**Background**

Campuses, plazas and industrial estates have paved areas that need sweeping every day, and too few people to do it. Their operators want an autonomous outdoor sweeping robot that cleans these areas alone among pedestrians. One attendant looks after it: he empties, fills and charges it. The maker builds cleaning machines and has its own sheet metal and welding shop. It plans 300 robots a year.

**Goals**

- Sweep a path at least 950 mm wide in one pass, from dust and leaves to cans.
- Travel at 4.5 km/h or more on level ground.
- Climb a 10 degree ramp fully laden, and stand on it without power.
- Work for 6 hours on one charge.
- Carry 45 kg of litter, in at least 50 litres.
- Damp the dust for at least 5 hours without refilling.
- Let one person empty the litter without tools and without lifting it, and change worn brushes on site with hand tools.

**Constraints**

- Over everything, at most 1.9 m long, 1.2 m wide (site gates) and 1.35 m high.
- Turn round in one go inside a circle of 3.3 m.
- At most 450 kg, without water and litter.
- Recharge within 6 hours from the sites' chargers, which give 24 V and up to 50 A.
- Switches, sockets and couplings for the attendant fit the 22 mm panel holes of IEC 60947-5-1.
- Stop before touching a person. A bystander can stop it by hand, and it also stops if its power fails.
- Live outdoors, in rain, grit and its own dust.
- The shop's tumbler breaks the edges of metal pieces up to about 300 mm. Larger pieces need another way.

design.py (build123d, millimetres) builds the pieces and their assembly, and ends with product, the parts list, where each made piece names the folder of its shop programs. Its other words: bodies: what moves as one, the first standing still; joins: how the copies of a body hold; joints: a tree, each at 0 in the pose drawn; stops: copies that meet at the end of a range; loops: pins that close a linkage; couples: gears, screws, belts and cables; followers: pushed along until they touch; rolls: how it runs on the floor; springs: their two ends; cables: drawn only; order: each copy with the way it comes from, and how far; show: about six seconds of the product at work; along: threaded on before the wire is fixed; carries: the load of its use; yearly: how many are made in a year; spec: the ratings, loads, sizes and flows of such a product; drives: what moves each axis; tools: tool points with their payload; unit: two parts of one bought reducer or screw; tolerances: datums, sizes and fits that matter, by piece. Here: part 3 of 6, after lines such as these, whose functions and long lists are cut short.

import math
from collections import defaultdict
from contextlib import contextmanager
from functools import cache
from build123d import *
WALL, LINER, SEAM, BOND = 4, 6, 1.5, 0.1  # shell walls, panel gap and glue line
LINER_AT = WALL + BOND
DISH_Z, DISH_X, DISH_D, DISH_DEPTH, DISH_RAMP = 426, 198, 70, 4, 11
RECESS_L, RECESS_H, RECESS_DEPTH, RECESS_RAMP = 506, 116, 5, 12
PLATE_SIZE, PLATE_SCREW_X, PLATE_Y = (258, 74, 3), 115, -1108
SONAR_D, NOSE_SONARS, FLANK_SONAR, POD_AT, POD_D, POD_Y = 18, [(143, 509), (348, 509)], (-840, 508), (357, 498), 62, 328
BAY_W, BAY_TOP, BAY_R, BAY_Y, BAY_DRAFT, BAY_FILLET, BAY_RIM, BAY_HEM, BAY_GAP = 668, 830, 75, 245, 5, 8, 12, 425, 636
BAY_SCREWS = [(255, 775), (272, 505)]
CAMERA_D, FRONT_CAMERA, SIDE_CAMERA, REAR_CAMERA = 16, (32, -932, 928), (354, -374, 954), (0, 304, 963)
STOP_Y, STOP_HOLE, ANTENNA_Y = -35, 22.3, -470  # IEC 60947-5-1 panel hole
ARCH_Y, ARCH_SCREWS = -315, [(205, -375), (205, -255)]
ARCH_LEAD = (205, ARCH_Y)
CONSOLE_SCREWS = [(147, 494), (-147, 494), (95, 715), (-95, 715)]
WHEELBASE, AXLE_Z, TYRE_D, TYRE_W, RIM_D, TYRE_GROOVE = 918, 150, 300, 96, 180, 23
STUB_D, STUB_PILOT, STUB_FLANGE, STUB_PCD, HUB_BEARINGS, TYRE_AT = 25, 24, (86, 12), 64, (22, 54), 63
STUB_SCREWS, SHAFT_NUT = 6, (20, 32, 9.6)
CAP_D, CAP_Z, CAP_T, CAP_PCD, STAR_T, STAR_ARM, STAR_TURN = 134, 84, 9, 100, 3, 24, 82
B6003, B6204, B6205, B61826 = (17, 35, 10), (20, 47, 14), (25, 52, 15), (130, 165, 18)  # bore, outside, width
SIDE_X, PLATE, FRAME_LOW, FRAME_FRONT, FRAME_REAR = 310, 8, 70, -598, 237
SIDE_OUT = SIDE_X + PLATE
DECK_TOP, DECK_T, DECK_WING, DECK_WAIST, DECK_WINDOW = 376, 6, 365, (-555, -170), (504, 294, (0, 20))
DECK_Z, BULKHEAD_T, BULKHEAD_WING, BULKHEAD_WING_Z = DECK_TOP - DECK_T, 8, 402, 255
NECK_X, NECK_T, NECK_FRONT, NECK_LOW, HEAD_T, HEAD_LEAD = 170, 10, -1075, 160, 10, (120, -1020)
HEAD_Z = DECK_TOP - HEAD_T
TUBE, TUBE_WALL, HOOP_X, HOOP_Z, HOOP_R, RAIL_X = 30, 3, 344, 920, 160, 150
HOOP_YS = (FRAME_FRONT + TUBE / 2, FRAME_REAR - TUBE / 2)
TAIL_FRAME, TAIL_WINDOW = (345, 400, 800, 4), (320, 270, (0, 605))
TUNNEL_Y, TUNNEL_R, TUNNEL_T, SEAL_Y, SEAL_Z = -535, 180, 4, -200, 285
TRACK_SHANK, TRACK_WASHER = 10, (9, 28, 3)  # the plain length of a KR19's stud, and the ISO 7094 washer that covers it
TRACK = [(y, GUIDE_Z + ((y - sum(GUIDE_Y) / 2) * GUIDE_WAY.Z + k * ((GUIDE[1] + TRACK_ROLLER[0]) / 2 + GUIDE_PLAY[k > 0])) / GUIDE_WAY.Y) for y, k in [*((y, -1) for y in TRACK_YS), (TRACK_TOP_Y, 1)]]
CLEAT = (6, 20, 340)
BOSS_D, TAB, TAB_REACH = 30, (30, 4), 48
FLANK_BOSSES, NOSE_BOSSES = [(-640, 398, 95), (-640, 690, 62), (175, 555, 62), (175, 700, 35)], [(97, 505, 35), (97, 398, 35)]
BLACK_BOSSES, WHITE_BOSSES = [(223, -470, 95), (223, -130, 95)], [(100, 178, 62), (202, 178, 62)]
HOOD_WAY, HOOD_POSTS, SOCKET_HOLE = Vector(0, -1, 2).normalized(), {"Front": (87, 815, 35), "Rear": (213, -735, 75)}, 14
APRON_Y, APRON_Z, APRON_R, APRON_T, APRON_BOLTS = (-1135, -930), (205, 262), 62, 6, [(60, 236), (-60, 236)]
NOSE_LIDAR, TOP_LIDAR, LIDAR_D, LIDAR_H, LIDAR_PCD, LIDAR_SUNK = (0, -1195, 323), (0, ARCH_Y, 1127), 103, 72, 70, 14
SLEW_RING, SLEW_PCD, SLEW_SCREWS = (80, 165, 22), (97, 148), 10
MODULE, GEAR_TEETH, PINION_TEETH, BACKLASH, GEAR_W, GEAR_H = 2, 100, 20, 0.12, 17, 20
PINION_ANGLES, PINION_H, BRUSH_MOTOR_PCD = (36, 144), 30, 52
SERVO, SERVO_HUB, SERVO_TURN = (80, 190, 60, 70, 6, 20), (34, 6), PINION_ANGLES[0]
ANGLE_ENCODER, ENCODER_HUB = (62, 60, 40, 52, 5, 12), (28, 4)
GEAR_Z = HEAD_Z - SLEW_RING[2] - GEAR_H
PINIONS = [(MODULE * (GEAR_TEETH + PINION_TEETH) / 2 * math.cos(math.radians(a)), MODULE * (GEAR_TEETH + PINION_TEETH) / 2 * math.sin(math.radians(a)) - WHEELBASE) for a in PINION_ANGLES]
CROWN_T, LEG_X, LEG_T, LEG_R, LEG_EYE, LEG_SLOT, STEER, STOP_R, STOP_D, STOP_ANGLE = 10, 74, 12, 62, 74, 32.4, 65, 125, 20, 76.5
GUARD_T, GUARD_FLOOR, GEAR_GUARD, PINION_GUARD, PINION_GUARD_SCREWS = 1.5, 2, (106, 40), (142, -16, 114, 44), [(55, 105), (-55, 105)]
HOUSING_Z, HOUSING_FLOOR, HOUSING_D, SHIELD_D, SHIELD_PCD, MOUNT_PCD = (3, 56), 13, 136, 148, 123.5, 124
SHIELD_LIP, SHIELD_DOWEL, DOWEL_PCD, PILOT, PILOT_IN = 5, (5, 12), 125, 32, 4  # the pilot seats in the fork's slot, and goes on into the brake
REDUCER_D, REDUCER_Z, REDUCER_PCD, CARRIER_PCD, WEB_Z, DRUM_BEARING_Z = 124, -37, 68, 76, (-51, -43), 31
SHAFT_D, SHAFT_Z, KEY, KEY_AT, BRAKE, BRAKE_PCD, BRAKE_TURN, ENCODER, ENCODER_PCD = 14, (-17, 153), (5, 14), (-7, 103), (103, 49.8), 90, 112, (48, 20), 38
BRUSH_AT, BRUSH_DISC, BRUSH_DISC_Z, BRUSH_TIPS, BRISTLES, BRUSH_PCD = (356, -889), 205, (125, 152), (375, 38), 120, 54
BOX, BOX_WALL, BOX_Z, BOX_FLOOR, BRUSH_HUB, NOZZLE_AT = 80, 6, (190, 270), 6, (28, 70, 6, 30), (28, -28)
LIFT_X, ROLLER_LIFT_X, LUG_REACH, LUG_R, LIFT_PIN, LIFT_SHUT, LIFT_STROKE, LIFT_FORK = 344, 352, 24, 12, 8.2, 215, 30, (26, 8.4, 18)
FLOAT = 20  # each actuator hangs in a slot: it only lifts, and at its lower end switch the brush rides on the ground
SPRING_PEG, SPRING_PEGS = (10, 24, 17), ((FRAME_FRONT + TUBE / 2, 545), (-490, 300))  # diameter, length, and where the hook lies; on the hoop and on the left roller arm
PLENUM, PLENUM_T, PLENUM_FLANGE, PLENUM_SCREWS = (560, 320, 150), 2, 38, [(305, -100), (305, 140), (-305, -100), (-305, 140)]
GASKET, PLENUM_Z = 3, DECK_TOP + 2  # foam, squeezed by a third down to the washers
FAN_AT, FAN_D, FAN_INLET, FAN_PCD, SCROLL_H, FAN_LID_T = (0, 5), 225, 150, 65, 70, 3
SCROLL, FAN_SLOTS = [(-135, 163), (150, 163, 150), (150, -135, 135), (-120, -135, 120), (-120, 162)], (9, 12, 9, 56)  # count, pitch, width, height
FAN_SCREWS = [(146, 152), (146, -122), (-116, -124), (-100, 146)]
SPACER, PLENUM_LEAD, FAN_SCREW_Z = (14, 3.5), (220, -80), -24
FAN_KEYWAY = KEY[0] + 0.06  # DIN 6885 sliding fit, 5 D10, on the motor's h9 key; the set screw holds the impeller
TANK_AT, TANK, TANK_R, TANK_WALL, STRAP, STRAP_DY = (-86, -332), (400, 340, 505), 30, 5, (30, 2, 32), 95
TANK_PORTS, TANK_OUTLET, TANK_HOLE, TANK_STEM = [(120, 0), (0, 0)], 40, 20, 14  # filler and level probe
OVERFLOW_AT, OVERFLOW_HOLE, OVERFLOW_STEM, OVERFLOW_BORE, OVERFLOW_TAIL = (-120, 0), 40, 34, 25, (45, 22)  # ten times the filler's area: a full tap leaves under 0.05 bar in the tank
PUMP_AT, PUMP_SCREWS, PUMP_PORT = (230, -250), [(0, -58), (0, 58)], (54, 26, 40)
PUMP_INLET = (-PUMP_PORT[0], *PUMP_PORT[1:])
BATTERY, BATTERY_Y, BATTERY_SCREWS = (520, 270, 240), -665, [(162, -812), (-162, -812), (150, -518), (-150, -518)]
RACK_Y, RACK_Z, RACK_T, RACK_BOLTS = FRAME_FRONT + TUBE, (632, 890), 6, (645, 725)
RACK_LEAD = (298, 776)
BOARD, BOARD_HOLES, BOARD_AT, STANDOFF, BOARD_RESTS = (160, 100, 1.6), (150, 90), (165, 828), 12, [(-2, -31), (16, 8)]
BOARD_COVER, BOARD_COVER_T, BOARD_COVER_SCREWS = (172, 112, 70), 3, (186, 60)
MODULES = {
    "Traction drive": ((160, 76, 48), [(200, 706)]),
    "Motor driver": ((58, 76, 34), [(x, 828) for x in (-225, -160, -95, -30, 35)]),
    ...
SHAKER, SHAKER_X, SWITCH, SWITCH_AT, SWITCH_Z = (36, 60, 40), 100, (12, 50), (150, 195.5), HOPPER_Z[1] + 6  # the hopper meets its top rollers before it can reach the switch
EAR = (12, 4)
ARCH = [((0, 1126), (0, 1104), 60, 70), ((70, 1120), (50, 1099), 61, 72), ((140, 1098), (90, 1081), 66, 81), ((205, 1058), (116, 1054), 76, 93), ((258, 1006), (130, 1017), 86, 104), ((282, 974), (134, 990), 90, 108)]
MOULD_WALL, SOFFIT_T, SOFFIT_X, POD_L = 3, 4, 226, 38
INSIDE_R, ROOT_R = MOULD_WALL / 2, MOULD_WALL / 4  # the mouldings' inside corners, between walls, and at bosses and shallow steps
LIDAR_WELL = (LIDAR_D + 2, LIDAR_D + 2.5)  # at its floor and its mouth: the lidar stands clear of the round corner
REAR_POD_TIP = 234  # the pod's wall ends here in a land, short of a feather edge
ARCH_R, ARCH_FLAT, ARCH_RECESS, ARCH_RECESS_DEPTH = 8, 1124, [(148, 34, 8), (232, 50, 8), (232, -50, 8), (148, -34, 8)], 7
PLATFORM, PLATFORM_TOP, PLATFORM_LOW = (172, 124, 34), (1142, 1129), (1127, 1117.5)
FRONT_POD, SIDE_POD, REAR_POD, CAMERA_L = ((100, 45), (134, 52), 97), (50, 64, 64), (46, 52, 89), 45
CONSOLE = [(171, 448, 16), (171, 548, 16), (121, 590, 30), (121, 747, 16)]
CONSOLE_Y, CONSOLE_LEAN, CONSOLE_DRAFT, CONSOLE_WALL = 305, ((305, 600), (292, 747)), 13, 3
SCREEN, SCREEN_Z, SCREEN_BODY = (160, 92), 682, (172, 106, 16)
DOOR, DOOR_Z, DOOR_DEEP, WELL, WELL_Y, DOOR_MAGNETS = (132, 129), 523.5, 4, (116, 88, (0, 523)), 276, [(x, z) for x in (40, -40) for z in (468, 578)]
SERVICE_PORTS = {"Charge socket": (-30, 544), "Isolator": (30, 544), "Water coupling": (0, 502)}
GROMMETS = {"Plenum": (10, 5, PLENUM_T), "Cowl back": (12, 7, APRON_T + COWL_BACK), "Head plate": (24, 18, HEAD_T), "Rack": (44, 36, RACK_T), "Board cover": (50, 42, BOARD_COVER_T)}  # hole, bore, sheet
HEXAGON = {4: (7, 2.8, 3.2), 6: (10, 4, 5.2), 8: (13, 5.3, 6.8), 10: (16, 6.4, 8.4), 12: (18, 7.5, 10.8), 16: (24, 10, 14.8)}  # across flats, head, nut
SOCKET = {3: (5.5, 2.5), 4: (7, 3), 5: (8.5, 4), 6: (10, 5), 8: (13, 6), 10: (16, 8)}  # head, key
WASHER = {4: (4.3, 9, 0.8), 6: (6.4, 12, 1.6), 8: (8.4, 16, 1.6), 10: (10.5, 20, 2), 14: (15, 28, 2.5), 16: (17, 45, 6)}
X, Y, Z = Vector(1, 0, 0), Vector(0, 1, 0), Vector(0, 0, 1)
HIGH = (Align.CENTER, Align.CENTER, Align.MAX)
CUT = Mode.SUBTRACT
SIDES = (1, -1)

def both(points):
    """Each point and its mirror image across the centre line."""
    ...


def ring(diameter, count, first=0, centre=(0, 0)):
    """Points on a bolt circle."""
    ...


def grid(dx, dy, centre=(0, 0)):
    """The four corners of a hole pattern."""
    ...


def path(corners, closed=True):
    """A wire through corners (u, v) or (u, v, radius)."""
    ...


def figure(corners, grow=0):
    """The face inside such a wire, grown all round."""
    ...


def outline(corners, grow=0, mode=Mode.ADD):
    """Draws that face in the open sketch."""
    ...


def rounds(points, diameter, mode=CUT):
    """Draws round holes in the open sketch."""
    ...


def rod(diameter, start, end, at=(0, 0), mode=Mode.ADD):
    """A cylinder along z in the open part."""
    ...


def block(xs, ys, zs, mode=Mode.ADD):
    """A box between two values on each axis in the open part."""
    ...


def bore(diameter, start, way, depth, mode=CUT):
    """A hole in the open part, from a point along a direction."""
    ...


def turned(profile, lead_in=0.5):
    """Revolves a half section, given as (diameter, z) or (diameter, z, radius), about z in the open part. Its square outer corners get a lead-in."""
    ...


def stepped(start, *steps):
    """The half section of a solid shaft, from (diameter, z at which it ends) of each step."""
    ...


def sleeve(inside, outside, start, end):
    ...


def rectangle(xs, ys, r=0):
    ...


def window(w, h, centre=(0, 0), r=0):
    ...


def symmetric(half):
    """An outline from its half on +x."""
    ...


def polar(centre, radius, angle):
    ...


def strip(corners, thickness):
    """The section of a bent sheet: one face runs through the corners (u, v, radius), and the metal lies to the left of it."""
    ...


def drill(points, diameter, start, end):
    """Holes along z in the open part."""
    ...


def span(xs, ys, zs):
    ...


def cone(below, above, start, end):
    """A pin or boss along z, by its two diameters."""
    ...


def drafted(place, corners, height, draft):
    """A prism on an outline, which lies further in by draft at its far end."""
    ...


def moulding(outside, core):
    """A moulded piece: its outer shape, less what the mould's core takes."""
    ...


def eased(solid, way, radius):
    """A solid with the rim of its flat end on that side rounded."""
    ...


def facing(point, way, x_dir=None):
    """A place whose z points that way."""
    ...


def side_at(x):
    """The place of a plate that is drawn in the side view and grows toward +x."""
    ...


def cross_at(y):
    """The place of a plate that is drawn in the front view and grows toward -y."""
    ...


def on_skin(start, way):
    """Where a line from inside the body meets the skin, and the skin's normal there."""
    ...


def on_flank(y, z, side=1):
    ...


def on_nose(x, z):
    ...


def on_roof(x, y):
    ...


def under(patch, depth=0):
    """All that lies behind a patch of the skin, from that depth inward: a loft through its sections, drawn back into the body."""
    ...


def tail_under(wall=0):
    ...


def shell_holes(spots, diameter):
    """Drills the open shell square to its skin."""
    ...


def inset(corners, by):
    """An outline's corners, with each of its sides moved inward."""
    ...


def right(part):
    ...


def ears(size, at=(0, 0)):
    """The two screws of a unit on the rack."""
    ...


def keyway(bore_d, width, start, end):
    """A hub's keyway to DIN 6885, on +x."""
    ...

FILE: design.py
def make_plenum_gasket():
    w, d, _ = PLENUM
    with BuildPart() as gasket:
        with BuildSketch():
            RectangleRounded(w + 24, d + 8, 6)
            RectangleRounded(w - 16, d - 14, 3, mode=CUT)
        extrude(amount=GASKET)
    return gasket.part


def make_fan_scroll():
    """It blows out through a row of slots, and the clean air cools the body on its way down."""
    (count, pitch, width, height), (x, y) = FAN_SLOTS, SCROLL[-1]
    with BuildPart() as scroll:
        extrude(strip(SCROLL, GUARD_T), SCROLL_H, dir=Z)
        with BuildSketch(Plane.YZ.offset(x)):
            with Locations(*[(y - pitch * (k + 0.75), SCROLL_H / 2) for k in range(count)]):
                RectangleRounded(width, height, 2)
        extrude(amount=-GUARD_T, mode=CUT)
    return scroll.part


def make_fan_lid():
    with BuildPart() as lid:
        with BuildSketch():
            outline(rectangle((-140, 160), (-143, 172), 10))
            rounds([(0, 0)], 40.3)
            rounds(ring(FAN_PCD, 4, 45), 5.5)
            rounds(FAN_SCREWS, 6.6)
        extrude(amount=FAN_LID_T)
    return lid.part


def make_impeller():
    """Seven blades that lean back between a back plate and an inlet ring."""
    with BuildPart() as wheel:
        turned([(SHAFT_D, -34), (30, -34), (30, -14), (FAN_D, -14), (FAN_D, -12), (SHAFT_D, -12)], 0)
        keyway(SHAFT_D, FAN_KEYWAY, -34, -12)
        bore(5, (0, 0, FAN_SCREW_Z), Y, 20)
        turned(sleeve(FAN_INLET, FAN_D, -70, -68), 0)
        with BuildSketch(Plane.XY.offset(-68)):
            with PolarLocations(90, 7):
                Rectangle(2, 54, rotation=35)
        extrude(amount=54)
    return wheel.part


def tank_body(inward=0):
    """The tank's outside, or what lies that far inside it. It is parted across its middle, with draft toward top and bottom; two bands are sunk for the straps."""
    w, d, h = TANK
    with BuildPart(mode=Mode.PRIVATE) as body:
        with BuildSketch(Plane.XY.offset(h / 2)) as middle:
            RectangleRounded(w - 2 * inward, d - 2 * inward, TANK_R + 10 - inward)
        for way in (Z, -Z):
            extrude(middle.sketch, h / 2 - inward, dir=way, taper=1)
        fillet(body.edges().group_by(Axis.Z)[0] + body.edges().group_by(Axis.Z)[-1], TANK_R - inward)
        with BuildSketch(Plane.YZ) as bands:
            for y in (STRAP_DY, -STRAP_DY):
                half = STRAP[0] / 2 + 0.5 + inward * math.tan(math.radians(15))
                outline([(y - half, h - 4 - inward), (y + half, h - 4 - inward), (y + half + 6 * math.sqrt(3), h + 2 - inward), (y - half - 6 * math.sqrt(3), h + 2 - inward)])
        extrude(bands.sketch, w, both=True, mode=CUT)
    return body.part


def make_water_tank():
    with BuildPart() as tank:
        add(tank_body())
        add(tank_body(TANK_WALL), mode=CUT)
        drill(TANK_PORTS, TANK_HOLE, TANK[2] - 10, TANK[2])
        drill([OVERFLOW_AT], OVERFLOW_HOLE, TANK[2] - 10, TANK[2])
        bore(TANK_HOLE, (TANK[0] / 2, 0, TANK_OUTLET), -X, 15)
    return tank.part


def make_tank_strap():
    width, t, foot = STRAP
    x, top = TANK[0] / 2, TANK[2] - 4
    with BuildPart() as band:
        extrude(cross_at(0) * strip([(-x - foot, 0), (-x, 0, 2 * t), (-x, top, 8 * t), (x, top, 8 * t), (x, 0, 2 * t), (x + foot, 0)], t), width / 2, both=True)
        drill(both([(x + foot - 11, 0)]), 6.6, 0, t)
    return band.part


def make_tank_seal(hole, stem):
    """A rubber bush, which the connector's stem squeezes by a fifth against the hole."""
    inside, behind = stem - 1.4, -TANK_WALL - 0.3
    with BuildPart() as seal:
        turned([(inside, -9), (hole, -9), (hole + 1.6, behind), (hole, behind), (hole, 0), (hole + 8, 0), (hole + 8, 3), (inside, 3)], 0)
    return seal.part


def make_overflow_elbow():
    reach, high = OVERFLOW_TAIL
    with BuildPart() as elbow:
        turned(stepped(-15, (OVERFLOW_STEM, 3), (OVERFLOW_STEM + 7, high + 18)))
        bore(OVERFLOW_BORE + 7, (0, 0, high), -X, reach, Mode.ADD)
        rod(OVERFLOW_BORE + 1, -15, high + 14, mode=CUT)
        bore(OVERFLOW_BORE, (0, 0, high), -X, reach)
    return elbow.part


def make_level_probe():
    with BuildPart() as probe:
        turned(stepped(30 - TANK[2], (10, -15), (TANK_STEM, 3), (30, 24)))
    return probe.part


def make_tank_connector():
    with BuildPart() as connector:
        turned([(8, -15), (TANK_STEM - 1.5, -15), (TANK_STEM, -9.1), (TANK_STEM, 3), (21, 3), (21, 24), (12, 24), (12, 8), (8, 8)], 0)
    return connector.part


def make_pump():
    x, y, z = PUMP_PORT
    with BuildPart() as pump:
        block((-40, 40), (-68, 68), (0, 4))
        block((-34, 34), (5, 48), (4, 74))
        bore(60, (0, 5, 38), -Y, 52, Mode.ADD)
        bore(20, (-x, y, z), X, 2 * x, Mode.ADD)
        bore(10, PUMP_PORT, -X, 12)
        bore(10, PUMP_INLET, X, 12)
        drill(PUMP_SCREWS, 6.6, 0, 4)
    return pump.part


def make_inlet_elbow():
    with BuildPart() as elbow:
        turned(stepped(-8, (10, 0), (16, 4), (18, 22)))
        bore(17, (0, 0, 13), X, 26, Mode.ADD)
        rod(7, -8, 16, mode=CUT)
        bore(8, (0, 0, 13), X, 26)
        bore(12, (26, 0, 13), -X, 14)
    return elbow.part


def make_hose_branch():
    """It shares the pump's water between the two nozzles."""
    with BuildPart() as branch:
        turned(stepped(-8, (10, 0), (16, 6)))
        block((-7, 14), (-13, 13), (6, 20))
        rod(5, -8, 13, mode=CUT)
        bore(5, (0, -9, 13), Y, 18)
        for s in SIDES:
            bore(6, (0, s * 6.5, 13), X, 14)
    return branch.part


# ---------------------------------------------------------------- electrics
def make_battery():
    w, d, h = BATTERY
    with BuildPart() as battery:
        with BuildSketch():
            RectangleRounded(w, d, 10)
        extrude(amount=h)
        fillet(battery.edges().group_by(Axis.Z)[-1], 6)
        feet = [(x, y - BATTERY_Y) for x, y in BATTERY_SCREWS]
        for x, y in feet:
            block((x - 20, x + 20), (y - 13, y + 13), (0, 4))
        drill(feet, 6.6, 0, 4)
        for x in (-60, 60):
            rod(22, h, h + 12, (x, -70))  # M8 posts under their caps
    return battery.part


def make_rack():
    low, high = RACK_Z
    with BuildPart() as rack:
        with BuildSketch():
            outline(symmetric([(HOOP_X + 13, low, 6), (HOOP_X + 13, high - 120, 20), (HOOP_X - 66, high, 20)]))
            rounds(both([(HOOP_X, z) for z in RACK_BOLTS]), 6.6)
            rounds([p for size, spots in MODULES.values() for at in spots for p in ears(size, at)], 4)
            rounds(grid(*BOARD_HOLES, BOARD_AT), 4.2)
            rounds(grid(*BOARD_COVER_SCREWS, BOARD_AT), 4)
            rounds([RACK_LEAD], GROMMETS["Rack"][0])
        extrude(amount=RACK_T)
    return rack.part


def make_module(size):
    """A drive, relay or computer in its case, with a screw ear above and below and a row of plugs."""
    w, h, d = size
    with BuildPart() as unit:
        block((-min(w / 2, 20), min(w / 2, 20)), (-h / 2 - EAR[0], h / 2 + EAR[0]), (0, EAR[1]))
        block((-w / 2, w / 2), (-h / 2, h / 2), (0, d))
        block((6 - w / 2, w / 2 - 6), (4 - h / 2, 16 - h / 2), (d - 6, d), CUT)
        drill(ears(size), 4.5, 0, EAR[1])
    return unit.part


def make_hopper_switch():
    with BuildPart() as barrel:
        turned(stepped(0, SWITCH))
    return barrel.part


def make_control_board():
    with BuildPart() as board:
        with BuildSketch():
            Rectangle(*BOARD[:2])
            rounds(grid(*BOARD_HOLES), 3.2)
        extrude(amount=BOARD[2])
    return board.part


def make_board_cover():
    """With the rack for its floor it is the board's sealed box. Its four feet leave the gasket squeezed by a third."""
    (w, h, high), t, rim = BOARD_COVER, BOARD_COVER_T, GASKET - 1
    feet = grid(*BOARD_COVER_SCREWS)
    with BuildPart() as cover:
        with BuildSketch(Plane.XY.offset(rim)):
            RectangleRounded(w, h, 8)
        extrude(amount=high - rim)
        fillet(cover.edges().group_by(Axis.Z)[-1], 5)
        for x, y in feet:
            block((math.copysign(w / 2 - 1, x), x), (y - 6, y + 6), (rim, 8))
            rod(12, rim, 8, (x, y))
            rod(9, 0, rim, (x, y))
        with BuildSketch():
            RectangleRounded(w - 2 * t, h - 2 * t, 8 - t)
        extrude(amount=high - t, mode=CUT)
        drill(feet, 4.5, 0, 8)
        drill([(0, 0)], GROMMETS["Board cover"][0], high - t, high)
    return cover.part


def make_board_gasket():
    w, h, _ = BOARD_COVER
    with BuildPart() as gasket:
        with BuildSketch():
            RectangleRounded(w + 4, h + 4, 10)
            RectangleRounded(w - 10, h - 10, 3, mode=CUT)
        extrude(amount=GASKET)
    return gasket.part


# ---------------------------------------------------------------- arch, pods and console
def arch_loft(side=0, sunk=0):
    """The whole arch, run on into its opening; its sides and its outer face that much further in."""
    wires = []
    for s, row in [(-1, r) for r in ARCH[:0:-1]] + [(1, r) for r in ARCH]:
        (ox, oz), (ix, iz), outer, inner = row
        low, high = Vector(s * ix, ARCH_Y, iz), Vector(s * ox, ARCH_Y, oz)
        height = (high - low).length
        lean = (inner - outer) / height
        foot, crown, r = inner + 6 * lean - side * math.hypot(1, lean), outer + sunk * lean - side * math.hypot(1, lean), ARCH_R - side
        wires.append(Plane(origin=low, x_dir=Y, z_dir=Y.cross(high - low)).location * path([(foot, -6), (crown, height - sunk, r), (-crown, height - sunk, r), (-foot, -6)]))
    return Solid.make_loft(wires)


@cache
def arch_base(rise=0):
    """The roof and the arch's opening."""
    line = Edge.make_spline([(-x, z) for _, (x, z), *_ in ARCH[:0:-1]] + [row[1] for row in ARCH])
    line = Edge.make_spline([line.position_at(k / 24) + Z.cross(line.tangent_at(k / 24)) * rise for k in range(25)])
    opening = Solid.extrude(cross_at(ARCH_Y + 200) * Face(Wire([line, Edge.make_line(line @ 1, line @ 0)])), Y * -400)
    return (under("roof", -BOND - rise) & span((-320, 320), (ARCH_Y - 150, ARCH_Y + 150), (920, 1100))).fuse(opening)


def arch_body(wall=0):
    with BuildPart(mode=Mode.PRIVATE) as body:
        add(arch_loft(wall, wall))
        block((-400, 400), (-500, -100), (900, ARCH_FLAT - wall), Mode.INTERSECT)
        recess = drafted(Pos(0, ARCH_Y, 1010), inset(ARCH_RECESS[::-1], 3 - wall), 100, -6).cut(arch_loft(sunk=ARCH_RECESS_DEPTH + wall)).solid()
        if not wall:
            recess = recess.fillet(ROOT_R, min(recess.faces(), key=lambda f: f.normal_at().Z).edges())
        add([recess, recess.mirror(Plane.YZ)], mode=CUT)
        if wall:
            fillet(body.edges(Select.NEW), ROOT_R)
    return body.part


def arch_mould():
    with BuildPart(mode=Mode.PRIVATE) as outside:
        add(arch_body())
        drill(ring(LIDAR_PCD, 4, 45, TOP_LIDAR[:2]), 4.5, ARCH_FLAT - 6, ARCH_FLAT)
        drill([TOP_LIDAR[:2]], 14, ARCH_FLAT - 6, ARCH_FLAT)
    return outside.part, arch_base().fuse(arch_body(MOULD_WALL))


def make_arch():
    return moulding(*arch_mould())


def soffit_mould():
    upper = (arch_base(SOFFIT_T) & span((-300, 300), (ARCH_Y - 130, ARCH_Y + 130), (930, 1130))).solid()
    feet = [e for e in upper.edges().filter_by(GeomType.BSPLINE) if abs(e.center().Y - ARCH_Y) < 50 and abs(e.center().X) < SOFFIT_X]
    return arch_loft(MOULD_WALL + BOND, MOULD_WALL + 1) & upper.fillet(SOFFIT_T / 2, feet) & drafted(Pos(0, ARCH_Y, 960), window(2 * SOFFIT_X, 280), 160, 4), arch_base()


def make_arch_soffit():
    """It closes the arch from below, and carries the inserts for its screws."""
    with BuildPart() as soffit:
        add(moulding(*soffit_mould()))
        shell_holes([on_roof(*p) for p in both(ARCH_SCREWS)], 6)
        shell_holes([on_roof(*ARCH_LEAD)], 12.5)
    return soffit.part


def vault(top, end):
    """All that lies under an arc across the platform."""
    x = PLATFORM[0] / 2 + 2
    arc = Edge.make_three_point_arc((-x, end), (0, top), (x, end))
    sides = Wire.make_polygon([(x, end), (x + 30, end - 8), (x + 30, 1090), (-x - 30, 1090), (-x - 30, end - 8), (-x, end)], close=False)
    return Solid.extrude(cross_at(100) * Face(Wire([arc, *sides.edges()])), Y * -200)


def platform_mould():
    (w, d, r), seat, t, top = PLATFORM, TOP_LIDAR[2], MOULD_WALL, PLATFORM_TOP[0]
    with BuildPart(mode=Mode.PRIVATE) as outside:
        add(drafted(Pos(0, 0, 1110), window(w + 1, d + 1, r=r), 40, 1) & vault(*PLATFORM_TOP))
        fillet(outside.faces().sort_by(Axis.Z)[-1].edges(), 4)
        add(cone(LIDAR_D + 9, LIDAR_D + 8, top - 12, top))
        add(eased(cone(*LIDAR_WELL, seat, top), -Z, INSIDE_R), mode=CUT)
        drill(ring(LIDAR_PCD, 4, 45), 4.5, ARCH_FLAT - 1, seat)
        rod(14, ARCH_FLAT - 1, seat, mode=CUT)
    with BuildPart(mode=Mode.PRIVATE) as core:
        add(drafted(Pos(0, 0, 1110), window(w + 1 - 2 * t, d + 1 - 2 * t, r=r - t), 40, 1) & vault(*(z - t for z in PLATFORM_TOP)))
        well = cone(LIDAR_D + 1 + 2 * t, LIDAR_D + 2 + 2 * t, ARCH_FLAT, top)
        add(well, mode=CUT)
        fillet(core.faces().filter_by(GeomType.CYLINDER).sort_by(SortBy.AREA)[-1].edges(), INSIDE_R)
        add(vault(*PLATFORM_LOW).cut(well))
    return outside.part, core.part


def make_lidar_platform():
    return moulding(*platform_mould())


def make_lidar_base():
    with BuildPart() as base:
        turned(stepped(0, (LIDAR_D, 17)))
        drill(ring(LIDAR_PCD, 4, 45), 4, 0, 10)
    return base.part


def make_lidar_window():
    with BuildPart() as glass:
        rod(LIDAR_D - 2, 17, LIDAR_H - 16)
    return glass.part


def make_lidar_cap():
    with BuildPart() as cap:
        turned([(0, LIDAR_H - 16), (LIDAR_D, LIDAR_H - 16), (LIDAR_D, LIDAR_H, 3), (0, LIDAR_H)])
    return cap.part


def pod(face, near, far, length, base, diameter, eye):
    """The mould of a fairing that runs from a flat face back into the skin. near, far: its sections, given how far inside they lie."""
    t = MOULD_WALL
    with BuildPart(mode=Mode.PRIVATE) as outside:
        loft([face * near(0), face * Pos(0, 0, -length) * far(0)])
        fillet([e for e in edges() if abs((face.inverse() * e).center().Z) < 0.01], 3)
    hollow = Solid.make_loft([face * Pos(0, 0, -t) * near(t).outer_wire(), face * Pos(0, 0, -length - t) * far(t).outer_wire()])
    return outside.part, base.fuse(eased(hollow, Plane(face).z_dir, INSIDE_R)).fuse(facing(eye, Plane(face).z_dir) * cone(diameter, diameter, -t - 1, 0))


def disc(diameter):
    return lambda inside: Face(Wire.make_circle(diameter / 2 - inside))


def stadium(w, h):
    return lambda inside: figure(window(w - 2 * inside, h - 2 * inside, r=h / 2 - 3 - inside))


def front_pod_mould():
    (near, far, length), (_, y, z) = FRONT_POD, FRONT_CAMERA
    return pod(facing((0, y, z), -Y, X), stadium(*near), stadium(*far), length, under("hood", -BOND), CAMERA_D + 0.1, FRONT_CAMERA)


def make_front_pod():
    return moulding(*front_pod_mould())


def side_pod_mould():
    return pod(facing(SIDE_CAMERA, X, Z), disc(SIDE_POD[0]), disc(SIDE_POD[1]), SIDE_POD[2], under("roof", -BOND), CAMERA_D + 0.1, SIDE_CAMERA)


@cache
def make_left_pod():
    return moulding(*side_pod_mould())


def make_right_pod():
    return right(make_left_pod())


def rear_pod_mould():
    x, y, z = REAR_CAMERA
    base = under("tail", -BOND).fuse(span((x - 60, x + 60), (y - 130, REAR_POD_TIP), (z - 60, z + 60)))
    return pod(facing(REAR_CAMERA, Y, -Z), disc(REAR_POD[0]), disc(REAR_POD[1]), REAR_POD[2], base, CAMERA_D + 0.1, REAR_CAMERA)


def make_rear_pod():
    return moulding(*rear_pod_mould())


SONAR_POD_X = POD_AT[0] + 6


def sonar_pod_mould():
    x, z = POD_AT
    base = (Pos(0, BOND, 0) * tail_under()).fuse(span((x - 70, x + 70), (POD_Y - 90, POD_Y - POD_L), (z - 70, z + 70)))
    return pod(facing((x, POD_Y, z), Y, -X), disc(POD_D - 1), disc(POD_D + 2), POD_L + 2, base, SONAR_D + 0.15, (SONAR_POD_X, POD_Y, z))


@cache
def make_left_sonar_pod():
    return moulding(*sonar_pod_mould())


def make_right_sonar_pod():
    return right(make_left_sonar_pod())


def nose_pad_mould():
    face, t = cross_at(PLATE_Y) * Pos(0, DISH_Z), MOULD_WALL
    rim, inserts = window(PLATE_SIZE[0] + 4, PLATE_SIZE[1] + 4, r=12), both([(PLATE_SCREW_X, 0)])
    outside = drafted(face, rim, -20, -0.7).cut(*[face * Pos(p) * cone(5, 5, -20, 0) for p in inserts])
    hollow = drafted(face * Pos(0, 0, -t), window(PLATE_SIZE[0] + 4 - 2 * t, PLATE_SIZE[1] + 4 - 2 * t, r=12 - t), -20, -0.7).cut(*[face * Pos(p) * cone(10, 11, -23, -t) for p in inserts])
    hollow = hollow.solid().fillet(INSIDE_R, hollow.faces().sort_by(Axis.Y)[0].edges())
    return outside, under("front", RECESS_DEPTH - BOND).fuse(hollow)


def make_nose_pad():
    return moulding(*nose_pad_mould())


def make_nose_plate():
    with BuildPart() as plate:
        with BuildSketch():
            RectangleRounded(*PLATE_SIZE[:2], 10)
            rounds(both([(PLATE_SCREW_X, 0)]), 4.5)
        extrude(amount=PLATE_SIZE[2])
    return plate.part


(_, LEAN_LOW), LEAN_TOP = CONSOLE_LEAN
LEAN = (Vector(0, *LEAN_TOP) - Vector(0, *CONSOLE_LEAN[0])).normalized()
SCREEN_FACE = facing(Vector(0, *CONSOLE_LEAN[0]) + LEAN * (SCREEN_Z - LEAN_LOW), LEAN.cross(X), -X)


def console_body(inward=0):
    front = symmetric(CONSOLE)
    grown = lambda by: path(inset(front, -by))
    body = Solid.make_loft([cross_at(BAY_Y) * grown(CONSOLE_DRAFT - inward), cross_at(CONSOLE_Y) * grown(-inward)], ruled=True)
    body = body.split(Plane(SCREEN_FACE).offset(-inward), Keep.BOTTOM)
    return body.split(Plane.XZ.offset(inward - CONSOLE_Y), Keep.TOP) if inward else body


def console_rim(body):
    """The edges between the console's walls and its two front faces."""
    return [e for f in body.faces().filter_by(GeomType.PLANE) if f.normal_at().Y > 0.9 for e in f.edges() if e.length < 200 or abs(e.center().Z - LEAN_LOW) > 1]


def console_mould():
    t, front = CONSOLE_WALL, cross_at(CONSOLE_Y)
    door = lambda by: drafted(front, window(DOOR[0] + 2 * by + 0.4, DOOR[1] + 2 * by + 0.4, (0, DOOR_Z), 4 + by), DOOR_DEEP + by, 0.2)
    well = lambda by: eased(drafted(front, window(WELL[0] + 2 * by, WELL[1] + 2 * by, WELL[2], 6 + by), CONSOLE_Y - WELL_Y + by, 1), -Y, INSIDE_R + by)  # behind the door
    with BuildPart(mode=Mode.PRIVATE) as outside:
        add(console_body())
        fillet(console_rim(outside), 4)
        add([eased(door(0), -Y, 0.6), well(0)], mode=CUT)
        add(drafted(front, window(*SCREEN, (0, SCREEN_Z), 2), 18, 0.3), mode=CUT)
        for x, z in CONSOLE_SCREWS[:2]:
            bore(12, (x, CONSOLE_Y, z), -Y, 0.6)
        for x, z in SERVICE_PORTS.values():
            bore(STOP_HOLE, (x, WELL_Y, z), -Y, t + 1)
        for x, z in DOOR_MAGNETS:
            bore(8.1, (x, CONSOLE_Y - DOOR_DEEP, z), -Y, 2)
    with BuildPart(mode=Mode.PRIVATE) as core:
        add(console_body(t))
        fillet(console_rim(core), INSIDE_R)
        add([door(t), well(t)], mode=CUT)
        fillet([e for f in core.faces().filter_by(Axis.Y) for w in f.inner_wires() for e in w.edges()], INSIDE_R)
        for x, z in CONSOLE_SCREWS:
            boss, depth = facing((x, BAY_Y, z), Y), (CONSOLE_Y if z < LEAN_LOW else LEAN_TOP[0] + 2) - BAY_Y - t
            add(boss * cone(9, 10.4, 0, depth + t), mode=CUT)
            fillet(core.edges(Select.NEW).sort_by(Axis.Y)[-1], ROOT_R)
            add([boss * cone(5, 5, 0, 6), boss * cone(5, 4, 6, depth)])
        block((-220, 220), (BAY_Y - 30, BAY_Y), (400, 800))
    return outside.part, core.part


@cache
def make_console():
    return moulding(*console_mould())


def make_console_door():
    with BuildPart() as door:
        with BuildSketch():
            RectangleRounded(DOOR[0] - 1, DOOR[1] - 1, 3.5)
        extrude(amount=DOOR_DEEP)
        with BuildSketch(Plane.XY.offset(DOOR_DEEP)):
            outline(window(16, 34, (0, -34), 3))
        extrude(amount=-2, mode=CUT)
        block((-2, 2), (-48, -20), (2, DOOR_DEEP + 4))  # finger grip
        drill([(x, z - DOOR_Z) for x, z in DOOR_MAGNETS], 8.1, 0, 2)
    return door.part


def make_touch_screen():
    with BuildPart() as screen:
        block((-SCREEN_BODY[0] / 2, SCREEN_BODY[0] / 2), (-SCREEN_BODY[1] / 2, SCREEN_BODY[1] / 2), (-SCREEN_BODY[2], 0))
    return screen.part


def make_camera():
    with BuildPart() as camera:
        turned([(0, -CAMERA_L), (CAMERA_D, -CAMERA_L), (CAMERA_D, 0.5), (11, 0.5), (10, -1), (0, -0.2)])
    return camera.part


def make_sonar(bezel, depth, clips=True, collar=1.2):
    """Two spring clips catch behind the shell."""
    body = SONAR_D - 0.1
    with BuildPart() as sonar:
        turned([(0, -depth), (body, -depth), (body, 0), (bezel, 0), (bezel - collar, collar), (16, collar), (16, 0.4), (0, 0.4)], 0)
        for s in SIDES * clips:
            extrude(Plane.YZ * figure([(s * (body / 2 - 1), -WALL - 0.5), (s * (body / 2 + 0.6), -WALL - 0.5), (s * (body / 2 - 1), -WALL - 8)]), 2, both=True)
            block((-body, body), (s * (body / 2 - 2.6), s * (body / 2 - 1.4)), (-depth + 3, -0.5), CUT)
    return sonar.part


def make_stop_button():
    with BuildPart() as button:
        turned([(0, -47), (21, -47), (21, -14), (22, -14), (22, 0), (30, 0), (30, 8, 1), (18, 8), (18, 17), (40, 17, 1), (40, 29, 8), (0, 29)], 0)
    return button.part


def make_panel_port(head, height):
    """A socket, key switch or coupling for a 22.3 panel hole."""
    with BuildPart() as port:
        turned([(0, -26), (21, -26), (21, -14), (22, -14), (22, 0), (head, 0), (head, height), (14, height), (14, 3), (0, 3)])
    return port.part


def make_panel_nut(thread):
    with BuildPart() as nut:
        with BuildSketch():
            RegularPolygon(thread / 2 + 3, 8, major_radius=False)
            Circle(thread / 2, mode=CUT)
        extrude(amount=5)
    return nut.part


def make_antenna():
    with BuildPart() as antenna:
        turned([(0, -16), (12, -16), (12, 0), (76, 0), (72, 11, 8), (0, 13)], 0)
    return antenna.part


# ---------------------------------------------------------------- standard parts
def shank(d, length):
    turned([(0, 0), (d, 0), (d, 0.6 - length), (d - 1.2, -length), (0, -length)], 0)


def hexagon(flats, start, end, mode=Mode.ADD):
    with BuildSketch(Plane.XY.offset(start)) as section:
        RegularPolygon(flats / 2, 6, major_radius=False)
    extrude(section.sketch, end - start, mode=mode)


def make_socket_screw(d, length):
    with BuildPart() as screw:
        shank(d, length)
        rod(SOCKET[d][0], 0, d)
        hexagon(SOCKET[d][1], 0.45 * d, d, CUT)
    return screw.part


def make_button_screw(d, length, flange=0):
    head, height = {4: 7.6, 6: 10.5}[d], 0.55 * d
    with BuildPart() as screw:
        shank(d, length)
        turned([(0, 0), (head, 0), (head, 0.15 * height), (0.85 * head, 0.55 * height), (0.45 * head, height), (0, height)], 0)
        if flange:
            rod(flange, 0, 1)
        hexagon(0.62 * d, 0.3 * height, height, CUT)
    return screw.part


def make_countersunk_screw(d, length):
    with BuildPart() as screw:
        shank(d, length)
        Cone(d / 2, 1.12 * d, 0.62 * d, align=HIGH)
        hexagon(0.62 * d, -0.4 * d, 0, CUT)
    return screw.part


def make_bolt(d, length):
    with BuildPart() as bolt:
        shank(d, length)
        hexagon(HEXAGON[d][0], 0, HEXAGON[d][1])
    return bolt.part


def make_flange_bolt(d, length):
    with BuildPart() as bolt:
        shank(d, length)
        rod(14, 0, 1.1)
        hexagon(HEXAGON[d][0], 1.1, 6.6)
    return bolt.part


def make_thumb_screw(d, length):
    with BuildPart() as screw:
        shank(d, length)
        turned(stepped(0, (4 * d, 5)))
    return screw.part


def make_set_screw(d, length):
    with BuildPart() as screw:
        shank(d, length)
        hexagon(d / 2, -0.45 * d, 0, CUT)
    return screw.part


def make_shaft_nut():
    thread_d, outside, high = SHAFT_NUT
    with BuildPart() as nut:
        turned(sleeve(thread_d, outside, 0, high))
        with BuildSketch():
            with PolarLocations(outside / 2, 4):
                Rectangle(4, 4)
        extrude(amount=high, mode=CUT)
    return nut.part


def make_nut(d, height=None, collar=0):
    flats, _, plain = HEXAGON[d]
    with BuildPart() as nut:
        hexagon(flats, 0, height or plain)
        if collar:
            rod(0.9 * flats, plain, plain + max(0.3 * d, 1.8))
        rod(d, 0, 2 * d, mode=CUT)
    return nut.part


def make_ring(inside, outside, start, end):
    """A washer, insert, standoff or ring of a bearing."""
    with BuildPart() as part:
        turned(sleeve(inside, outside, start, end), 0)
    return part.part


def ball_track(bore_d, outside, width, play=0):
    """Where a bearing's rings meet."""
    land, ridge = (bore_d + k * (outside - bore_d) + 6 * play for k in (0.32, 0.7))
    low, high = 0.3 * width - play, 0.7 * width + play
    return [(land, 0), (land, low), (ridge, low), (ridge, high), (land, high), (land, width)]


def make_inner_ring(bore_d, outside, width):
    with BuildPart() as inner:
        turned([(bore_d, width), (bore_d, 0), *ball_track(bore_d, outside, width)], 0)
    return inner.part


def make_outer_ring(bore_d, outside, width):
    with BuildPart() as outer:
        turned([(outside, width), (outside, 0), *ball_track(bore_d, outside, width, 0.1)], 0)
    return outer.part


def make_clinch_nut():
    with BuildPart() as nut:
        turned([(6, -0.9), (8.7, -0.9), (8.7, 0), (11, 0), (11, 4), (6, 4)], 0)
    return nut.part


def make_pin(d, length):
    with BuildPart() as pin:
        turned(stepped(0, (d, length)), 0.2)
    return pin.part


def make_grommet(hole, inside, sheet):
    with BuildPart() as grommet:
        turned([(inside, -sheet - 2), (hole, -sheet - 2), (hole + 3, -sheet), (hole, -sheet), (hole, 0), (hole + 4, 0), (hole + 4, 2), (inside, 2)], 0)
    return grommet.part


def make_rivet(d, grip):
    head, high = 1.75 * d, 0.6 * d
    with BuildPart() as rivet:
        turned([(0, -grip - high), (head, -grip - high, high - 0.5), (head, -grip), (d, -grip), (d, 0), (head, 0), (head, high, high - 0.5), (0, high)], 0)
    return rivet.part


def make_key(width, length):
    with BuildPart() as key:
        with BuildSketch(Plane.YZ):
            SlotOverall(length, width + 0.02, rotation=90)  # tight in its seat
        extrude(amount=width)
    return key.part


# ---------------------------------------------------------------- where each copy stands, in the order of assembly
places, members, joins, order = defaultdict(list), defaultdict(list), [], []
joints, loops, stops, followers, springs, drives = [], [], [], [], [], []
benches, links = [order], ["frame"]
HERE, OVER, NAMED = Location(), Rot(180, 0, 0), {1: "Left", -1: "Right"}


def xyz(point):
    return [round(v, 5) + 0.0 for v in Vector(point)]


def fit(name, place, body=None):
    places[name].append(place)
    members[body or links[-1]].append(f"{name}-{len(places[name])}")
    return members[body or links[-1]][-1]


def step(copies, way, travel, then=()):
    """then: the further moves that lead out of the machine."""
    way = Vector(way).normalized()
    moves = {"path": [xyz(move) for move in (way * travel, *then)]} if then else {"from": xyz(way), "travel": travel}
    benches[-1].append({"put": copies, **(moves if benches[-1] else {})})


def join(kind, copy, *others):
    joins.extend([copy, other, kind] for other in others)


def put(name, spots, way=None, travel=60, body=None, then=(), **joined):
    """One step: a copy at each spot, coming from that way, or from its own z. Each further word is a join to the copies that it names."""
    several = spots if isinstance(spots, list) else [spots]
    copies = [fit(name, spot, body) for spot in several]
    step(copies, way or Plane(several[0]).z_dir, travel, then)
    for kind, others in joined.items():
        for copy in copies:
            join(kind, copy, *([others] if isinstance(others, str) else others))
    return copies if isinstance(spots, list) else copies[0]


def put_unit(parts, way, travel, then=()):
    """The parts (name, place, body) of a bought unit go in together."""
    copies = [fit(*part) for part in parts]
    step(copies, way, travel, then)
    return copies


@contextmanager
def group(name, way, travel, body=None, then=()):
    """What is put inside this is built on the bench, and then goes in as one."""
    benches.append([])
    links.append(body or links[-1])
    yield
    links.pop()
    steps = benches.pop()
    benches[-1].append({"group": name, "steps": steps})
    step(["@" + name], way, travel, then)


def pattern(place, points, z=0, turn=HERE):
    return [place * Pos(*p, z) * turn for p in points]


def screws(kind, d, length, spots, body=None, then=()):
    """Those that have no lock nut and go into metal are set with threadlocker."""
    return put(f"{kind} M{d}x{length}", spots, travel=length + 2, body=body, then=then)


def bearing(size, place, way, travel, inner, outer):
    """inner, outer: the body of each ring and the copy that it is pressed to."""
    rings = put_unit([(f"Bearing {size} inner ring", place, inner[0]), (f"Bearing {size} outer ring", place, outer[0])], way, travel)
    for copy, (_, *seat) in zip(rings, (inner, outer)):
        join("press", copy, *seat)


def grommet(sheet, place):
    put(f"{sheet} grommet", place, travel=20, snap=f"{sheet}-1")


def flat_at(side, x, thickness):
    """A plate of the side view that lies from x outward on that side."""
    return side_at(x if side > 0 else -x - thickness)


def outward(side, x, y=0, z=0):
    return facing((side * x, y, z), X * side, Y * side)


def joint(name, kind, on, moves, at, axis, **more):
    joints.append({"name": name, "type": kind, "on": on, "moves": moves, "at": xyz(at), "axis": xyz(axis), **more})


def drive(name, by, rated, peak, speed, **more):
    drives.append({"joint": name, "by": list(by[:2]), "rated": rated, "peak": peak, "speed": speed, **more})

def rim_heights(point, normal, radius):
    """How far the skin rises over its tangent plane, round a point."""
    plane = Plane(origin=point, z_dir=normal)
    return [(on_skin(plane.from_local_coords((*p, -30)), normal)[0] - point).dot(normal) for p in ring(2 * radius, 16)]


def boss_place(finder, spot, free, face, way, depth):
    """A boss inside a shell, moved along one of its coordinates until its tab meets the face of a tube."""
    *spot, length = spot
    for _ in range(4):
        point, normal = finder(*spot)
        foot, along = point - normal * (depth + 0.03 - min(*rim_heights(point, normal, BOSS_D / 2), 0) + length), (way - normal * normal.dot(way)).normalized()
        spot[free] += face - max((foot + along * TAB_REACH - normal * k).dot(way) for k in (0, TAB[1])) * sum(way)
    return facing(foot, -normal, normal.cross(along)), length, way


def post_place(finder, spot, way, face):
    """A post of the hood, mitred to the skin, with the tab that meets a nose rail's face: the post's place, its mitre, and the place of its foot."""
    x, other, length = spot
    point, normal = finder(x, other)
    mitre = round(normal.get_angle(HOOD_WAY), 1)
    top = point - normal * (WALL + 0.05 - min(*rim_heights(point, normal, BOSS_D / 2 / math.cos(math.radians(mitre))), 0))
    foot = top - HOOD_WAY * length
    return facing(top, -HOOD_WAY, normal - HOOD_WAY * normal.dot(HOOD_WAY)), mitre, facing(foot, -HOOD_WAY, HOOD_WAY.cross(way)), foot.X + way.X * TAB_REACH - face


def hood_post(name, s):
    x, other, length = HOOD_POSTS[name]
    k = 1 if x < RAIL_X else -1
    for _ in range(4):
        *found, off = post_place(on_nose if name == "Front" else on_roof, (s * x, other, length), X * s * k, s * (RAIL_X - k * TUBE / 2))
        x -= s * off
    return (*found, X * s * k)


def seated(spot, radius):
    """The place of a round head that lies on the skin."""
    point, normal = spot
    return facing(point + normal * (0.14 + max(*rim_heights(point, normal, radius), 0)), normal)


FRONT_FACE, REAR_FACE = FRAME_FRONT, FRAME_REAR - TUBE
BOSSES = {
    **{NAMED[s]: [(boss_place(lambda y, z: on_flank(y, z, s), b, 0, FRONT_FACE if b[0] < 0 else REAR_FACE, Y, LINER_AT + LINER), f"Hoop-{1 + (b[0] > 0)}") for b in FLANK_BOSSES] for s in SIDES},
    "Nose": [(boss_place(on_nose, (s * x, z, n), 0, s * (RAIL_X - TUBE / 2), X * s, WALL + RECESS_DEPTH * (z < DISH_Z)), f"Nose rail-{1 + (s < 0)}") for x, z, n in NOSE_BOSSES for s in SIDES],
    "Black": [(boss_place(on_roof, (s * x, y, n), 0, s * (RAIL_X + TUBE / 2), X * -s, WALL), f"Roof tie-{1 + (s < 0)}") for x, y, n in BLACK_BOSSES for s in SIDES],
    "White": [(boss_place(on_roof, b, 1, REAR_FACE, Y, WALL), "Hoop-2") for b in both(WHITE_BOSSES)],
}
HOOD_MOUNTS = {(name, s): hood_post(name, s) for name in HOOD_POSTS for s in SIDES}
SOCKET_AT = 4  # the stud's collar and the socket's flange lie between post and tab


def weld_frame():
    deck = put("Deck", Pos(0, 0, DECK_Z))
    sides = [put(f"{NAMED[s]} side plate", flat_at(s, SIDE_X, PLATE), -Z, weld=deck) for s in SIDES]
    bulkhead = put("Bulkhead", cross_at(FRAME_FRONT), -Y, weld=[deck, *sides])
    put("Tunnel", side_at(0), -Z, 320, weld=sides)
    put("Seal plate", cross_at(SEAL_Y), -Z, 340, weld=sides)
    head = put("Head plate", Pos(0, 0, HEAD_Z), Z, weld=bulkhead)
    put("Steering stop", pattern(HERE, [polar((0, -WHEELBASE), STOP_R, s * STOP_ANGLE - 90) for s in SIDES], GEAR_Z - CROWN_T), -Z, weld=head)
    put("Gear guard", Pos(0, -WHEELBASE, HEAD_Z - GEAR_GUARD[1]), -Z, weld=head)
    necks = put("Neck plate", [flat_at(s, NECK_X, NECK_T) for s in SIDES], -Y, 480, weld=[head, bulkhead])
    put("Apron", Pos(0, 0, sum(APRON_Z) / 2), -Y, weld=necks)
    hoops = put("Hoop", [cross_at(y) for y in HOOP_YS], Z, weld=deck)
    put("Cross member", facing((TUBE / 2 - HOOP_X, HOOP_YS[1], DECK_TOP + TUBE / 2), X, Y), Y, weld=[deck, hoops[1]])
    put("Roof tie", [facing((s * RAIL_X, HOOP_YS[0] + TUBE / 2, HOOP_Z), Y, X) for s in SIDES], Z, weld=hoops)
    put("Nose rail", [side_at(s * RAIL_X) for s in SIDES], -Y, weld=[head, hoops[0]])
    put("Tail frame", cross_at(FRAME_REAR + TAIL_FRAME[3]), Y, weld=[hoops[1], "Cross member-1"])
    put("Latch hook", side_at(0), Y, weld="Cross member-1")
    put("Arm ear", [flat_at(s, BRUSH_AT[0] + x, PLATE) for s in SIDES for x in (2 - BOX / 2, BOX / 2 - 2 - PLATE)], -Y, weld=bulkhead)
    put("Brush float lug", [side_at(s * LIFT_X) for s in SIDES], -Y, weld=hoops[0])
    put("Roller float lug", side_at(-ROLLER_LIFT_X), Y, weld=hoops[0])
    put("Spring peg", outward(1, HOOP_X + TUBE / 2, *SPRING_PEGS[0]) * OVER, X, weld=hoops[0])
    put("Tank cleat", [facing((TANK_AT[0], TANK_AT[1] + s * (TANK[1] / 2 - 2.6), DECK_TOP + CLEAT[1] / 2), X, Y) for s in SIDES], Z, weld=deck)
    for (place, _, way), tube in sum(BOSSES.values(), []):
        put("Shell tab", place, -way, 20, weld=tube)
    for (_, s), (_, _, foot, way) in HOOD_MOUNTS.items():
        tab = put("Socket tab", foot * Pos(0, 0, SOCKET_AT), -way, 20, weld=f"Nose rail-{1 + (s < 0)}")
        put("Hood socket", foot * Pos(0, 0, SOCKET_AT) * OVER, travel=20, snap=tab)
    put("Clinch nut M6", pattern(TAIL_RACK, both(BAY_SCREWS)), travel=100, press="Tail frame-1")


def fit_track():
    """The studs' nuts are set with threadlocker."""
    for s in SIDES:
        for k, (y, z) in enumerate(TRACK, 1):
            at, roller = facing((s * SIDE_X, y, z), X * -s), f"{NAMED[s].lower()} track roller {k}"
            put_unit([("Track stud", at), ("Track roller", at, roller)], X * -s, 30)
            put("Track washer", outward(s, SIDE_OUT, y, z), travel=20)
            put("Nut M8", outward(s, SIDE_OUT + TRACK_WASHER[2], y, z), travel=20)
            joint(roller, "hinge", "frame", roller, at.position, X)


def fit_rear_wheel(s):
    at, wheel = outward(s, SIDE_OUT, 0, AXLE_Z), f"{NAMED[s].lower()} wheel"
    put("Stub axle", at)
    screws("Socket screw", 8, 20, pattern(at, ring(STUB_PCD, STUB_SCREWS, 30), STUB_FLANGE[1]))
    with group(wheel, X * s, 110, wheel):
        hub = put("Rear hub", at)
        put("Tyre", at * Pos(0, 0, TYRE_AT), travel=100, glue=hub)
        bearing(6205, at * Pos(0, 0, HUB_BEARINGS[0]), X * -s, 40, ("frame",), (wheel, hub))
        put("Bearing spacer", at, travel=80, body="frame")
        bearing(6205, at * Pos(0, 0, HUB_BEARINGS[1]), X * s, 60, ("frame",), (wheel, hub))
    put("Shaft nut", at * Pos(0, 0, HUB_BEARINGS[1] + B6205[2]))
    with group(f"{wheel} cap", X * s, 40, wheel):
        cap = put("Hub cap", at * Pos(0, 0, CAP_Z))
        put("Cap magnet", pattern(at, ring(CAP_PCD, 3, STAR_TURN), CAP_Z), X * -s, glue=cap, magnet=hub)
        put("Hub star", at * Pos(0, 0, CAP_Z + CAP_T - 2), glue=cap)
    joint(wheel, "hinge", "frame", wheel, at.position, X)


def fit_steering():
    axis, ring_z = Pos(0, -WHEELBASE), GEAR_Z + GEAR_H
    put_unit([("Slewing ring outer", axis * Pos(0, 0, ring_z)), ("Slewing ring inner", axis * Pos(0, 0, ring_z), "fork")], -Z, 200)
    screws("Socket screw", 5, 25, pattern(axis, ring(SLEW_PCD[1], SLEW_SCREWS, 18), ring_z + 5.4, OVER))
    joint("steering", "hinge", "frame", "fork", (0, -WHEELBASE, GEAR_Z), Z, range=[-STEER, STEER])
    for unit, pinion, centre, turn, (*_, pcd, screw, shaft) in zip(("Steering servo", "Steering encoder"), ("Pinion", "Encoder pinion"), PINIONS, (SERVO_TURN, 0), (SERVO, ANGLE_ENCODER)):
        at, body = Pos(*centre, DECK_TOP), f"{unit.split()[1]} pinion"
        turned_to_mesh = at * Rot(0, 0, 180 / PINION_TEETH)
        parts = put_unit([(unit, at * Rot(0, 0, turn)), (unit + " shaft", turned_to_mesh, body)], Z, 70)
        screws("Socket screw", screw, 20, pattern(at, ring(pcd, 4, 45 + turn), -HEAD_T, OVER))
        hub = turned_to_mesh * Pos(0, 0, GEAR_Z + 1 - DECK_TOP)
        put(pinion, hub, -Z, 40, body)
        seat = hub * facing((0, shaft / 2 + 7.99, PINION_H - 6), Y)
        screws("Set screw", 5, 8, seat, body, [Plane(seat).z_dir * 12, Z * -300])
        joint(body, "hinge", "frame", body, at.position, Z)
        if "servo" in unit:
            drive("steering", parts, 110, 160, 90)  # the driver limits the peak to what the teeth bear
    with group("fork", -Z, 200, "fork"):
        crown = put("Fork crown", axis * Pos(0, 0, GEAR_Z - CROWN_T))
        put("Fork leg", [AXLE * Pos(0, 0, z) for z in (LEG_X, -LEG_X - LEG_T)], -Z, weld=crown)
        put("Steering gear", axis * Pos(0, 0, GEAR_Z))
    screws("Socket screw", 5, 45, pattern(axis, ring(SLEW_PCD[0], SLEW_SCREWS), GEAR_Z - CROWN_T, OVER), "fork")
    grommet("Head plate", Pos(*HEAD_LEAD, DECK_TOP))


def fit_pinion_guard():
    at = Pos(0, -WHEELBASE, HEAD_Z - PINION_GUARD[3])
    with group("pinion guard", Y, 180, then=[Z * -250]):
        floor = put("Pinion guard floor", at * Pos(0, 0, -GUARD_FLOOR))
        put("Pinion guard", at, weld=floor)
        put("Pinion guard spacer", pattern(at, PINION_GUARD_SCREWS), weld=floor)
    screws("Bolt", 6, 55, pattern(at, PINION_GUARD_SCREWS, -GUARD_FLOOR, OVER))


AXLE = Pos(0, -WHEELBASE, AXLE_Z) * side_at(0)


def fit_drive_wheel():
    wheel, up, outside = "front wheel", lambda z: AXLE * Pos(0, 0, z), LEG_X + LEG_T
    key = lambda z: put("Key 5x14", AXLE * Pos(SHAFT_D / 2 - 0.6 * KEY[0], 0, z), Y, 10, "rotor", press="Rotor shaft-1")
    with group("drive wheel", -Z, 200, "fork"):
        housing = put("Motor housing", AXLE)
        put_unit([("Reducer case", AXLE), ("Reducer sun", AXLE, "rotor"), ("Reducer carrier", AXLE, wheel)], -X, 40)
        screws("Socket screw", 6, 20, pattern(AXLE, ring(REDUCER_PCD, 6), HOUSING_FLOOR))
        stator = put("Stator", AXLE, glue=housing)
        with group("rotor", X, 90, "rotor"):
            shaft = put("Rotor shaft", AXLE)
            rotor = put("Rotor", AXLE, travel=120, glue=shaft)
            bearing(6003, up(HOUSING_Z[0] + 2), -X, 40, ("rotor", shaft), ("fork", housing))
            bearing(6003, up(HOUSING_Z[1]), X, 90, ("rotor", shaft), ("fork",))
            key(KEY_AT[0])
        put("Dowel pin 5x12", pattern(AXLE, ring(DOWEL_PCD, 3, 30), HOUSING_Z[1] - SHIELD_DOWEL[1] / 2), travel=20, press=housing)
        put("Wave spring", up(HOUSING_Z[1] + B6003[2]), travel=100)
        put("End shield", AXLE, travel=110)
        screws("Countersunk screw", 4, 30, pattern(AXLE, ring(SHIELD_PCD, 6), LEG_X))
        bearing(61826, up(DRUM_BEARING_Z), -X, 110, ("fork",), (wheel, "Wheel drum-1"))
        drum = put("Wheel drum", AXLE, -X, 110, wheel)
        screws("Socket screw", 8, 20, pattern(AXLE, ring(CARRIER_PCD, 6), WEB_Z[0], OVER), wheel)
        put("Tyre", AXLE, -X, 120, wheel, glue=drum)
        bearing(6204, up(WEB_Z[0] - B6204[2]), -X, 30, ("fork",), (wheel, drum))
        put("Axle pin", AXLE, -X, 30)
        key(KEY_AT[1])
        put_unit([("Brake", up(outside)), ("Brake hub", up(outside), "rotor")], X, 80)
        put_unit([("Wheel encoder", up(outside + BRAKE[1])), ("Wheel encoder hub", up(outside + BRAKE[1]), "rotor")], X, 25)
        join("clamp", "Wheel encoder hub-1", shaft)
        screws("Socket screw", 3, 25, pattern(AXLE, ring(ENCODER_PCD, 2), outside + BRAKE[1] + ENCODER[1]))
    links.append("fork")
    put("Washer M8", pattern(AXLE, ring(MOUNT_PCD, 4, 45), outside))
    for y, z in ring(MOUNT_PCD, 4, 45):
        screws("Bolt", 8, 25, AXLE * Pos(y, z, outside + WASHER[8][2]), then=[Y * y / 2, Z * -250])
    put("Wide washer M16", up(-outside) * OVER, travel=30)
    put("Lock nut M16", up(-outside - WASHER[16][2]) * OVER, travel=30)
    put("Socket screw M5x60", pattern(AXLE, ring(BRAKE_PCD, 3, BRAKE_TURN), outside + BRAKE[1]), travel=300)
    links.pop()
    joint(wheel, "hinge", "fork", wheel, AXLE.position, X)
    joint("rotor", "hinge", "fork", "rotor", AXLE.position, X)
    drive(wheel, (stator, rotor), 157, 180, 530, brake=True)  # rated at 79 A, peak at 90 A; laden on 10 degrees it needs 142 to climb, and 128 of the brake's 240 to stand


def fit_lift(name, x, ends, arm, pivot, lug, flip=1):
    """A screw actuator between a slotted lug of the frame and an arm. The arm's weight keeps the upper pin at the foot of its slot, until the ground lifts the brush."""
    anchor, pin = (Vector(x, *end) for end in ends)
    way, out = (pin - anchor).normalized(), (pin - anchor).length - LIFT_SHUT
    case, ram, side = f"{name} case", f"{name} rod", math.copysign(1, x)
    parts = put_unit([("Lift actuator", facing(anchor, way, X * flip), case), ("Lift actuator rod", facing(pin, way, X * flip), ram)], way.cross(X * flip), 50)
    bolts = []
    for end, body in ((anchor, case), (pin, ram)):
        put("Lock nut M8", facing(end - X * side * 11, X * -side), way.cross(X * flip), 25, body)
        bolts.append(screws("Bolt", 8, 35, facing(end + X * side * 11, X * side), body))
    joint(arm, "hinge", "frame", arm, (x, *pivot), X)
    joint(f"{name} float", "turn-slide", "frame", case, anchor, -way, about=[1, 0, 0], range=[0, FLOAT])
    joint(name, "slide", case, ram, pin, way, range=[round(-out, 2), round(LIFT_STROKE - out, 2)])
    followers.append({"joint": f"{name} float.slide", "between": [bolts[0], lug], "toward": -1})
    loops.append({"between": [ram, arm], "at": xyz(pin), "axis": [1, 0, 0]})
    drive(name, parts, 1500, 1650, 8)
